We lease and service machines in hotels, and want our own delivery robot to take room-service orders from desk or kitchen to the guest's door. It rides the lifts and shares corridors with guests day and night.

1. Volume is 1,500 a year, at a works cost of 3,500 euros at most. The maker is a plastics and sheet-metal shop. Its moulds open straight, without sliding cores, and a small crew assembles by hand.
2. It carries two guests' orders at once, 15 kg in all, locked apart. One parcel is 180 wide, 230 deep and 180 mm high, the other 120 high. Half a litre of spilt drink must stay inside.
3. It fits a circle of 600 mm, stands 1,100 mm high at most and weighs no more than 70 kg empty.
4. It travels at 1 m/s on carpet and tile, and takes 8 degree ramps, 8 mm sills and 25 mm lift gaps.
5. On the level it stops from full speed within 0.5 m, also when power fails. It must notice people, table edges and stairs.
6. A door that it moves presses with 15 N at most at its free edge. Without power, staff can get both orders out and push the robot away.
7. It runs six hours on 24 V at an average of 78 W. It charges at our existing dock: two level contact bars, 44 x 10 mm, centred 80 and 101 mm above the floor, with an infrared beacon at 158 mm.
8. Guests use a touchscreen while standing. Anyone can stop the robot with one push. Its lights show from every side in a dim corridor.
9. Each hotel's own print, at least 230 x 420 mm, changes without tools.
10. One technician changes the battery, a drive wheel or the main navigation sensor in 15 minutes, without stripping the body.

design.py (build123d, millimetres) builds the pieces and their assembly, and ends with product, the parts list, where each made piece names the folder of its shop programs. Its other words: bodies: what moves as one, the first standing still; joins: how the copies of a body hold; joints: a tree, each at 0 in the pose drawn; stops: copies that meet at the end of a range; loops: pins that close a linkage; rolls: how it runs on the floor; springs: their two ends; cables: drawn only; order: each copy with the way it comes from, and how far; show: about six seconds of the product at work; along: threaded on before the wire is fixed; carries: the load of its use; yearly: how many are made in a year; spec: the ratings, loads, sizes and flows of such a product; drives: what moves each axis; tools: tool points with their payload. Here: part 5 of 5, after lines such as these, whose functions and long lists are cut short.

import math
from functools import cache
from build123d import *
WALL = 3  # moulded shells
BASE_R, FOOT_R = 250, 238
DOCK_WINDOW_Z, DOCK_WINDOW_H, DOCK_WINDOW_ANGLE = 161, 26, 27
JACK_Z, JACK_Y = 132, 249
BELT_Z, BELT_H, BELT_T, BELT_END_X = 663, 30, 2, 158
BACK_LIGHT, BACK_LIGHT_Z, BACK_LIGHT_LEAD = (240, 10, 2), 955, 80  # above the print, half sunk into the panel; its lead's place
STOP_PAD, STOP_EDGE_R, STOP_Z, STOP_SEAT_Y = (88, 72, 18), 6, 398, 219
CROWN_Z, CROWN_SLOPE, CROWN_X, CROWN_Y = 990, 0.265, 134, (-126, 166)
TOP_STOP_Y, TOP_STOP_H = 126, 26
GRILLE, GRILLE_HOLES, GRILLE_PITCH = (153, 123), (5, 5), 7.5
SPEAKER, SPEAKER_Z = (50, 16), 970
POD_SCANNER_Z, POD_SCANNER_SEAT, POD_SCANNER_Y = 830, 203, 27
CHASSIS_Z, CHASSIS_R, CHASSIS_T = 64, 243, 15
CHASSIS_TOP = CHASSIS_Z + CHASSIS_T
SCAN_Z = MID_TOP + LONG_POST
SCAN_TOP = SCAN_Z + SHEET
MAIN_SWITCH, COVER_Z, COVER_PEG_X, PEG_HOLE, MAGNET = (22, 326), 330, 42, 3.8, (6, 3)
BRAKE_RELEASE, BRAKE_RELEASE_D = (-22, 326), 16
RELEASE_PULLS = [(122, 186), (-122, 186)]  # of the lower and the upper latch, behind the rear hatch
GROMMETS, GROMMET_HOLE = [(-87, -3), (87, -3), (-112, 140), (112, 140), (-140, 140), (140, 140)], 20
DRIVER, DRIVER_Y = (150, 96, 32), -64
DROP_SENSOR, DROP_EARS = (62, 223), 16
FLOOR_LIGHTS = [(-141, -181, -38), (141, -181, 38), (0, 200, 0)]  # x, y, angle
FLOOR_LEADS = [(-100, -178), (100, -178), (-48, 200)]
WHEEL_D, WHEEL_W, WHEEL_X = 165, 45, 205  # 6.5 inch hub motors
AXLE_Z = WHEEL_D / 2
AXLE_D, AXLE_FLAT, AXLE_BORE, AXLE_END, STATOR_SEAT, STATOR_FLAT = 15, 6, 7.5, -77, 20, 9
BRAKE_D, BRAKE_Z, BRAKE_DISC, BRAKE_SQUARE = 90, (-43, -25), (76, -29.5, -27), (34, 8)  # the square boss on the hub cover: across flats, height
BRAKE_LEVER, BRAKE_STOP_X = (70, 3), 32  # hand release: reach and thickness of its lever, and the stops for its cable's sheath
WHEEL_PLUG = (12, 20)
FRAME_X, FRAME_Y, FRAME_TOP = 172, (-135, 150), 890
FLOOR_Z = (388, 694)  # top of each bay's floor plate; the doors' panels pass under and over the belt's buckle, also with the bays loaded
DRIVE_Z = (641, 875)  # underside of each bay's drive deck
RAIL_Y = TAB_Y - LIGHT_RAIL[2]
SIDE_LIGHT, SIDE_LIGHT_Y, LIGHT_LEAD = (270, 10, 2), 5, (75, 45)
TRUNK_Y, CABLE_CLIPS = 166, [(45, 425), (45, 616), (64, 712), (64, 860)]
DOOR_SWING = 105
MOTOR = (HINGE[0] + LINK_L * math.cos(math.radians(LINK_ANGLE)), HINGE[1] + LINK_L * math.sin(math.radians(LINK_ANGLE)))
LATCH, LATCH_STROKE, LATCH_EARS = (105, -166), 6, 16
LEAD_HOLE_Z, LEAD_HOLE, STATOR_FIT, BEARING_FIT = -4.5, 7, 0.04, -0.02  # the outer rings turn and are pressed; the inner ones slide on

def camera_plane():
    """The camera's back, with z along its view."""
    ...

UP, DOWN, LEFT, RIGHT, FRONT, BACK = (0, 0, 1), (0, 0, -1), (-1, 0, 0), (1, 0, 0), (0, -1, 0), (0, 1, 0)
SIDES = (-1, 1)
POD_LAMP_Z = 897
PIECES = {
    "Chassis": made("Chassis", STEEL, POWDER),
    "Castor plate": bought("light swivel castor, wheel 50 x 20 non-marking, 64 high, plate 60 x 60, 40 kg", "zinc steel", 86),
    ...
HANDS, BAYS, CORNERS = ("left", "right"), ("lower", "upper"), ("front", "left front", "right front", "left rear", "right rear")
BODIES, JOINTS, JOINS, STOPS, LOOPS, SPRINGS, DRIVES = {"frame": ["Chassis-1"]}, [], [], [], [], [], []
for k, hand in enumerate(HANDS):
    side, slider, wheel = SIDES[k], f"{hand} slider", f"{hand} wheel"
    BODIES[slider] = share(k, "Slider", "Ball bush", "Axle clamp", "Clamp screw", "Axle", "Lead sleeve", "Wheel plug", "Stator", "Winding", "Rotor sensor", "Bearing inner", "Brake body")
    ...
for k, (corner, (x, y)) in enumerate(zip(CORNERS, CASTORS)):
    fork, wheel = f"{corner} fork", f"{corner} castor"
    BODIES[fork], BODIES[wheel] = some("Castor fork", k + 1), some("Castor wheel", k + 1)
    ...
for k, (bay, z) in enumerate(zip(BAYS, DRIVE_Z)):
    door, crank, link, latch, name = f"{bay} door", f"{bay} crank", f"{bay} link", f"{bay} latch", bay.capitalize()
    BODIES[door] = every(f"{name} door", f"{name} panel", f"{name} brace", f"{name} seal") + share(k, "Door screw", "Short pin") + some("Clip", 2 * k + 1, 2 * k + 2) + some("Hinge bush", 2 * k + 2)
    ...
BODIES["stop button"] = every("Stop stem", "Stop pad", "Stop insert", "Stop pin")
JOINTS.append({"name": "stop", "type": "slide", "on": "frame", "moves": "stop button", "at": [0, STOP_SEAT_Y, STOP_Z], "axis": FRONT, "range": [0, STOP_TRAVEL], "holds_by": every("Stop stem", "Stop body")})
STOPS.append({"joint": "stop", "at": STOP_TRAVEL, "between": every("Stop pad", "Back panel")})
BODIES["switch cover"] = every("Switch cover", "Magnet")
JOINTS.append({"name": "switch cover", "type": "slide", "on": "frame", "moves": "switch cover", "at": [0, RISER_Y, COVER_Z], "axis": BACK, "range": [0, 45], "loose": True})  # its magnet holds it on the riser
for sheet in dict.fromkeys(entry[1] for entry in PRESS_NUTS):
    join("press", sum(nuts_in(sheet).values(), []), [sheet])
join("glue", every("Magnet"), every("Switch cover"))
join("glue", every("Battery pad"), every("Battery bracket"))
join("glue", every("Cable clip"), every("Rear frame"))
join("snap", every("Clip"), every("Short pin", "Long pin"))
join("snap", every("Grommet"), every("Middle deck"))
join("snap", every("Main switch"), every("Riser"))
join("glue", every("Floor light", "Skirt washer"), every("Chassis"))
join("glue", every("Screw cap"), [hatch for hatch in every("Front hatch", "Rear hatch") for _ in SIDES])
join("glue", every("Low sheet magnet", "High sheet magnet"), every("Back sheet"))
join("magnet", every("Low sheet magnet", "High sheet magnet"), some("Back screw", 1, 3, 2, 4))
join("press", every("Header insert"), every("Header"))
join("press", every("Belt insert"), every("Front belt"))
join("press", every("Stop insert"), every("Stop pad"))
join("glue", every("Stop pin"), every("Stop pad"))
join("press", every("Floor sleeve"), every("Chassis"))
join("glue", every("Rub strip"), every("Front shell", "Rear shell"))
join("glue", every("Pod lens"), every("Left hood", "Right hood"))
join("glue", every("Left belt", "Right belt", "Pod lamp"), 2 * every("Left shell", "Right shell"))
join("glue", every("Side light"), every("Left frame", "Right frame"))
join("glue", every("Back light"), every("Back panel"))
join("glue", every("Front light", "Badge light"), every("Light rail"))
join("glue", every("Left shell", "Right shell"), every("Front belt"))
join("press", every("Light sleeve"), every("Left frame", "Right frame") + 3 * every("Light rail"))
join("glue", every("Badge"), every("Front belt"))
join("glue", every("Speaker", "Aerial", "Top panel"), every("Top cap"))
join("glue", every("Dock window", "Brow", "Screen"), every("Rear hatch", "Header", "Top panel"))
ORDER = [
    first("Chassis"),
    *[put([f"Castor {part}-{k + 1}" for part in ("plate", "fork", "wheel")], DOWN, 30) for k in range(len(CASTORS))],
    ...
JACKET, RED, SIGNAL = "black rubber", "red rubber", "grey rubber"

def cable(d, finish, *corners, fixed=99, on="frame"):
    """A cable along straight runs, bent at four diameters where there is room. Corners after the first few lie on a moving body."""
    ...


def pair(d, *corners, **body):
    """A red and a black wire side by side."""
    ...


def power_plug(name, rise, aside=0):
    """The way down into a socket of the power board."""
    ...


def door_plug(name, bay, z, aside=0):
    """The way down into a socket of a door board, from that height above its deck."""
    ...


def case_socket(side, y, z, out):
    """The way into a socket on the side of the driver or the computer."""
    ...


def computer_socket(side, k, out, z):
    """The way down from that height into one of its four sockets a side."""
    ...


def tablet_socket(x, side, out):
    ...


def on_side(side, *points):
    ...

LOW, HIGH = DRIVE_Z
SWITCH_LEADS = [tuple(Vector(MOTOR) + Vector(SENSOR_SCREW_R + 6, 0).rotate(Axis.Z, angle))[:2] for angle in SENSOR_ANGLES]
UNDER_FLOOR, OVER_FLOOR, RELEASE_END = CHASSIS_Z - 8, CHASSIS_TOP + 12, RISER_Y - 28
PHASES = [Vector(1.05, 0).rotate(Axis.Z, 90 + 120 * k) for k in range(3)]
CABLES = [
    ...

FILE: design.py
    *pair(2, (0, 236, JACK_Z), (0, 205, JACK_Z), (-107.5, 141, 136), (-107.5, 141, 250), *power_plug("jack", 35)),
    cable(4, JACKET, (MAIN_SWITCH[0], 198, MAIN_SWITCH[1]), (MAIN_SWITCH[0], 152, MAIN_SWITCH[1]), (0, 152, 278), *power_plug("switch", 60)),
    cable(2.5, JACKET, (BRAKE_RELEASE[0], RELEASE_END, BRAKE_RELEASE[1] - 4), (BRAKE_RELEASE[0], 160, BRAKE_RELEASE[1] - 4), (-44, 158, 282), *power_plug("release", 62)),
    cable(4, RED, (0, 177, STOP_Z), (0, 160, STOP_Z), (0, 160, 355), (-30, 125, 320), *power_plug("stop", 80)),
    cable(4, RED, (0, 177, STOP_Z + 5), (0, 160, STOP_Z + 5), (0, 160, HIGH + 50), (0, TOP_STOP_Y, HIGH + 50), (0, TOP_STOP_Y, CROWN_Z - 42)),
    *pair(1.2, (BACK_LIGHT_LEAD, 204, BACK_LIGHT_Z), (BACK_LIGHT_LEAD, 185, BACK_LIGHT_Z), (BACK_LIGHT_LEAD, 75, HIGH + 57), *door_plug("right light", 1, 47)),
    cable(4, JACKET, (-4, -163, 280), (-4, -145, 280), (-30, -120, 280), (-14, 60, 282), *power_plug("scanner", 65)),
    cable(4, SIGNAL, (4, -163, 280), (4, -148, 280), (98, -120, 286), *computer_socket(1, 0, 98, 286)),
    cable(3, SIGNAL, (0, 15.5, SCAN_TOP + 5), (0, 45, SCAN_TOP + 5), (0, 45, 270), *computer_socket(-1, 0, 98, 270)),
    cable(3, SIGNAL, (0, 226, DOCK_WINDOW_Z + 7), (0, 226, 289), (-96, 125, 289), *computer_socket(-1, 3, 99, 262)),
    cable(6, JACKET, *power_plug("body", 50)[::-1], (45, TRUNK_Y, 330), (45, TRUNK_Y, LOW + 32), (38, 70, LOW + 40), *door_plug("bus in", 0, 40)),
    cable(6, JACKET, *door_plug("bus out", 0, 40)[::-1], (64, TRUNK_Y, LOW + 32), (64, TRUNK_Y, HIGH + 48), (38, 60, HIGH + 48), *door_plug("bus in", 1, 48)),
    cable(4, JACKET, *door_plug("bus out", 1, 52)[::-1], (58, 24, HIGH + 52), *tablet_socket(48, -1, 22)),
    cable(5, SIGNAL, (10, 22, 965), (10, 22, 930), *tablet_socket(0, -1, 24)),
    cable(4, SIGNAL, *[camera_plane().from_local_coords((0, -2, z)) for z in (-5, -17)], (-14, -100, HIGH + 38), (-14, 0, HIGH + 36), *tablet_socket(-24, -1, 22)),
    *pair(1.2, (-30, FLOOR_LIGHTS[2][1], CHASSIS_Z - 1.5), (-38, FLOOR_LIGHTS[2][1], UNDER_FLOOR), (*FLOOR_LEADS[2], UNDER_FLOOR), (*FLOOR_LEADS[2], OVER_FLOOR - 2),
          (-137, 144, OVER_FLOOR - 2), (-137, 144, 228), *power_plug("floor lights", 13)),
    *pair(1.2, (0, RAIL_Y, BELT_Z), (0, -150, BELT_Z), (70, -100, LOW + 26), *door_plug("left light", 0, 26)),
    # the latches' release cables
    cable(3, JACKET, (*RELEASE_PULLS[0], SCAN_Z + 10), (*RELEASE_PULLS[0], 318), (90, 162, 338), (90, 162, 630), (76, 168, LOW + 38), (76, 125, LOW + 38), (130, 70, LOW + 38),
          (130, -110, LOW + 38), (LATCH[0], -135, LOW + 25), (LATCH[0], LATCH[1] + 9, LOW + 25)),
    cable(3, JACKET, (*RELEASE_PULLS[1], SCAN_Z + 10), (*RELEASE_PULLS[1], 318), (-90, 162, 338), (-90, 162, HIGH + 48), (-86, -112, HIGH + 46), (LATCH[0], -122, HIGH + 42),
          (LATCH[0], -142, HIGH + 25), (LATCH[0], LATCH[1] + 9, HIGH + 25)),
]
for k, side in enumerate(SIDES):
    hand, slider = HANDS[k], f"{HANDS[k]} slider"
    brake_x, lever_x, lever_z = WHEEL_X + sum(BRAKE_Z) / 2, WHEEL_X + BRAKE_Z[0] + 4.5, AXLE_Z + BRAKE_LEVER[0]
    axle_end, lead_x, (grommet_x, grommet_y) = WHEEL_X + AXLE_END, WHEEL_X + LEAD_HOLE_Z, GROMMETS[1]
    CABLES += [
        cable(5.5, JACKET, *case_socket(side, DRIVER_Y + 12, 14, 99)[::-1],
              *on_side(side, (99, DRIVER_Y + 12, 270), (grommet_x - 3, grommet_y, 270), (grommet_x - 3, grommet_y, 140), (88, 0, AXLE_Z), (axle_end - WHEEL_PLUG[1], 0, AXLE_Z)), fixed=5, on=slider),
        *[cable(1.8, RED, *[(side * x, at.X, AXLE_Z + z) for x, z in ((axle_end + 10, 0.6 + at.Y), (lead_x - 9, 0.6 + at.Y), (lead_x - at.Y, 0.6 + at.Y), (lead_x - at.Y, 22 + at.Y),
                                                                    (WHEEL_X - 12 - at.Y, 28), (WHEEL_X - 12 - at.Y, 33))], fixed=0, on=slider) for at in PHASES],
        cable(2.7, SIGNAL, *[(side * x, 0, AXLE_Z - z) for x, z in ((axle_end + 10, 2.2), (lead_x - 7, 2.2), (lead_x + 1, 2.2), (lead_x + 1, 23), (WHEEL_X - 15, 27), (WHEEL_X - 15, 32))], fixed=0, on=slider),
        cable(3, JACKET, *power_plug(f"{hand} brake", 28 + 44 * k)[::-1],
              *on_side(side, (135, 112, 243 + 44 * k), (brake_x, 60, 243), (brake_x, 60, 185), (brake_x, 0, 170), (brake_x, 0, AXLE_Z + BRAKE_D / 2)), fixed=5, on=slider),
        cable(4, JACKET, *[(BRAKE_RELEASE[0] + 3 * side, y, BRAKE_RELEASE[1] + 2) for y in (RELEASE_END, 140)],
              *on_side(side, (70, 108, 288), (lever_x + 12, 95, 284), (lever_x + 12, 95, lever_z), (lever_x, BRAKE_STOP_X + 28, lever_z), (lever_x, 5, lever_z)), fixed=4, on=slider),  # Bowden cable of the hand release
        cable(3, SIGNAL, *on_side(side, (DROP_SENSOR[0], -DROP_SENSOR[1], CHASSIS_TOP + 2), (DROP_SENSOR[0], -DROP_SENSOR[1], 100), (114, -150, 100), (114, -60, 118), (114, 100, 118),
                                  (143, 137, 118), (143, 137, 252)), *computer_socket(side, 1, 130, 252)),
        cable(3, SIGNAL, *on_side(side, (*DROP_SENSOR, CHASSIS_TOP + 2), (*DROP_SENSOR, 110), (143, 143, 110), (143, 143, 258)), *computer_socket(side, 2, 120, 258)),
        *pair(1.2, *on_side(side, (119, -192, CHASSIS_Z - 1.5), (112, -185, UNDER_FLOOR), (*FLOOR_LEADS[1], UNDER_FLOOR), (*FLOOR_LEADS[1], OVER_FLOOR), (15, -125, OVER_FLOOR)),
              (side * 15, 125 + 4 * k, OVER_FLOOR), *[(-136, 140 - 4 * k, z) for z in (OVER_FLOOR + 2 + 4 * k, 232 + 4 * k)], *power_plug("floor lights", 17 + 4 * k)),
        *pair(1.2, *on_side(side, (FRAME_X, LIGHT_LEAD[1], BELT_Z), (150, LIGHT_LEAD[1], BELT_Z)), (108 + 8 * k, 45 - 20 * k, LOW + 26), (108 + 8 * k, -42 + 14 * k, LOW + 26 + 8 * k),
              *door_plug(f"{hand} light", 0, 26 + 8 * k)),
        *pair(1.2, *on_side(side, (LIGHT_LEAD[0], RAIL_Y, BELT_Z), (LIGHT_LEAD[0], -150, BELT_Z)), (80, -100, LOW + 32 + 6 * k), *door_plug(f"{hand} light", 0, 32 + 8 * k)),
        *pair(1.2, *on_side(side, (220, 0, POD_LAMP_Z - 2), (228, 0, 893), (228, 0, 880), (188, 0, 880), (178, -20, HIGH + 42)), *door_plug(f"{hand} light", 1, 42)),
        cable(4, SIGNAL, *on_side(side, (187, 0, POD_SCANNER_Z), (138, 0, POD_SCANNER_Z), (138, 20, HIGH + 36), (80, 26 + 8 * k, HIGH + 38)), *tablet_socket(-48 + 72 * k, -1, 19)),
        *pair(1.2, (side * GRILLE[0], GRILLE[1], SPEAKER_Z - SPEAKER[1]), (side * GRILLE[0], GRILLE[1], 925), *tablet_socket(side * 48, 1, 16)),
        cable(1.5, JACKET, (side * 45, 145, CROWN_Z - WALL - 1), (side * 45, 145, 950), *tablet_socket(side * 24, 1, 14)),
    ]
for k, z in enumerate(DRIVE_Z):
    CABLES += [
        cable(3, JACKET, (MOTOR[0], 5, z + 18.5), (MOTOR[0], 20, z + 18.5), (-24, 20, z + 28), (-24, -55, z + 28), *door_plug("motor", k, 28)),
        *pair(1.2, (LATCH[0], LATCH[1] + 9, z + 12), (LATCH[0] - 18, -135, z + 12), *door_plug("latch", k, 26)),
        cable(2.5, SIGNAL, (*SWITCH_LEADS[0], z - 4), (-104, -63, z - 4), (-104, 32, z - 4), (-2, 32, z - 4), (-2, 32, z + 24), *door_plug("shut", k, 24)),
        cable(2.5, SIGNAL, (*SWITCH_LEADS[1], z - 4), (-6, -46, z - 4), (-6, 18, z - 4), (-6, 18, z + 22), (-6, -40, z + 22), *door_plug("open", k, 22)),
    ]

product = {
    "name": "Hotel delivery robot",
    "yearly": 1500,
    "pieces": PIECES,
    "bodies": BODIES,
    "joins": JOINS,
    "joints": JOINTS,
    "stops": STOPS,
    "loops": LOOPS,
    "springs": SPRINGS,
    "drives": DRIVES,
    "rolls": {"along": FRONT, "wheels": [[f"{hand} wheel", f"Tyre-{k + 1}"] for k, hand in enumerate(HANDS)] + [[f"{corner} castor", f"Castor wheel-{k + 1}"] for k, corner in enumerate(CORNERS)]},
    "tools": [{"on": f"{bay.capitalize()} liner-1", "at": [0, 0, z + 80], "payload_kg": 7.5} for bay, z in zip(BAYS, FLOOR_Z)],
    "carries": [{"on": [f"{bay.capitalize()} liner-1"], "newtons": 75} for bay in BAYS],
    "cables": CABLES,
    "order": ORDER,
    "show": [
        {"move": {"roll": 450}, "seconds": 1.8},
        {"move": {"upper latch": LATCH_STROKE, "lower latch": LATCH_STROKE}, "seconds": 0.3},
        {"move": {"upper crank": DOOR_SWING, "lower crank": DOOR_SWING}, "seconds": 2},
        {"move": {"upper crank": 0, "lower crank": 0}, "seconds": 2},
        {"move": {"upper latch": 0, "lower latch": 0}, "seconds": 0.3},
        {"move": {"roll": 0}, "seconds": 1.5},
    ],
    # The 50 mm castors take gaps of about 30 mm and sills of 10; fully loaded, such a sill asks a friction of 0.64 from rest, so it is taken at 0.3 m/s.
    "spec": {"grams": 55000, "size": [2 * BASE_R, 2 * BASE_R, CROWN_Z + TOP_STOP_H], "volts": 24, "watts": 78, "run_hours": 6},
}
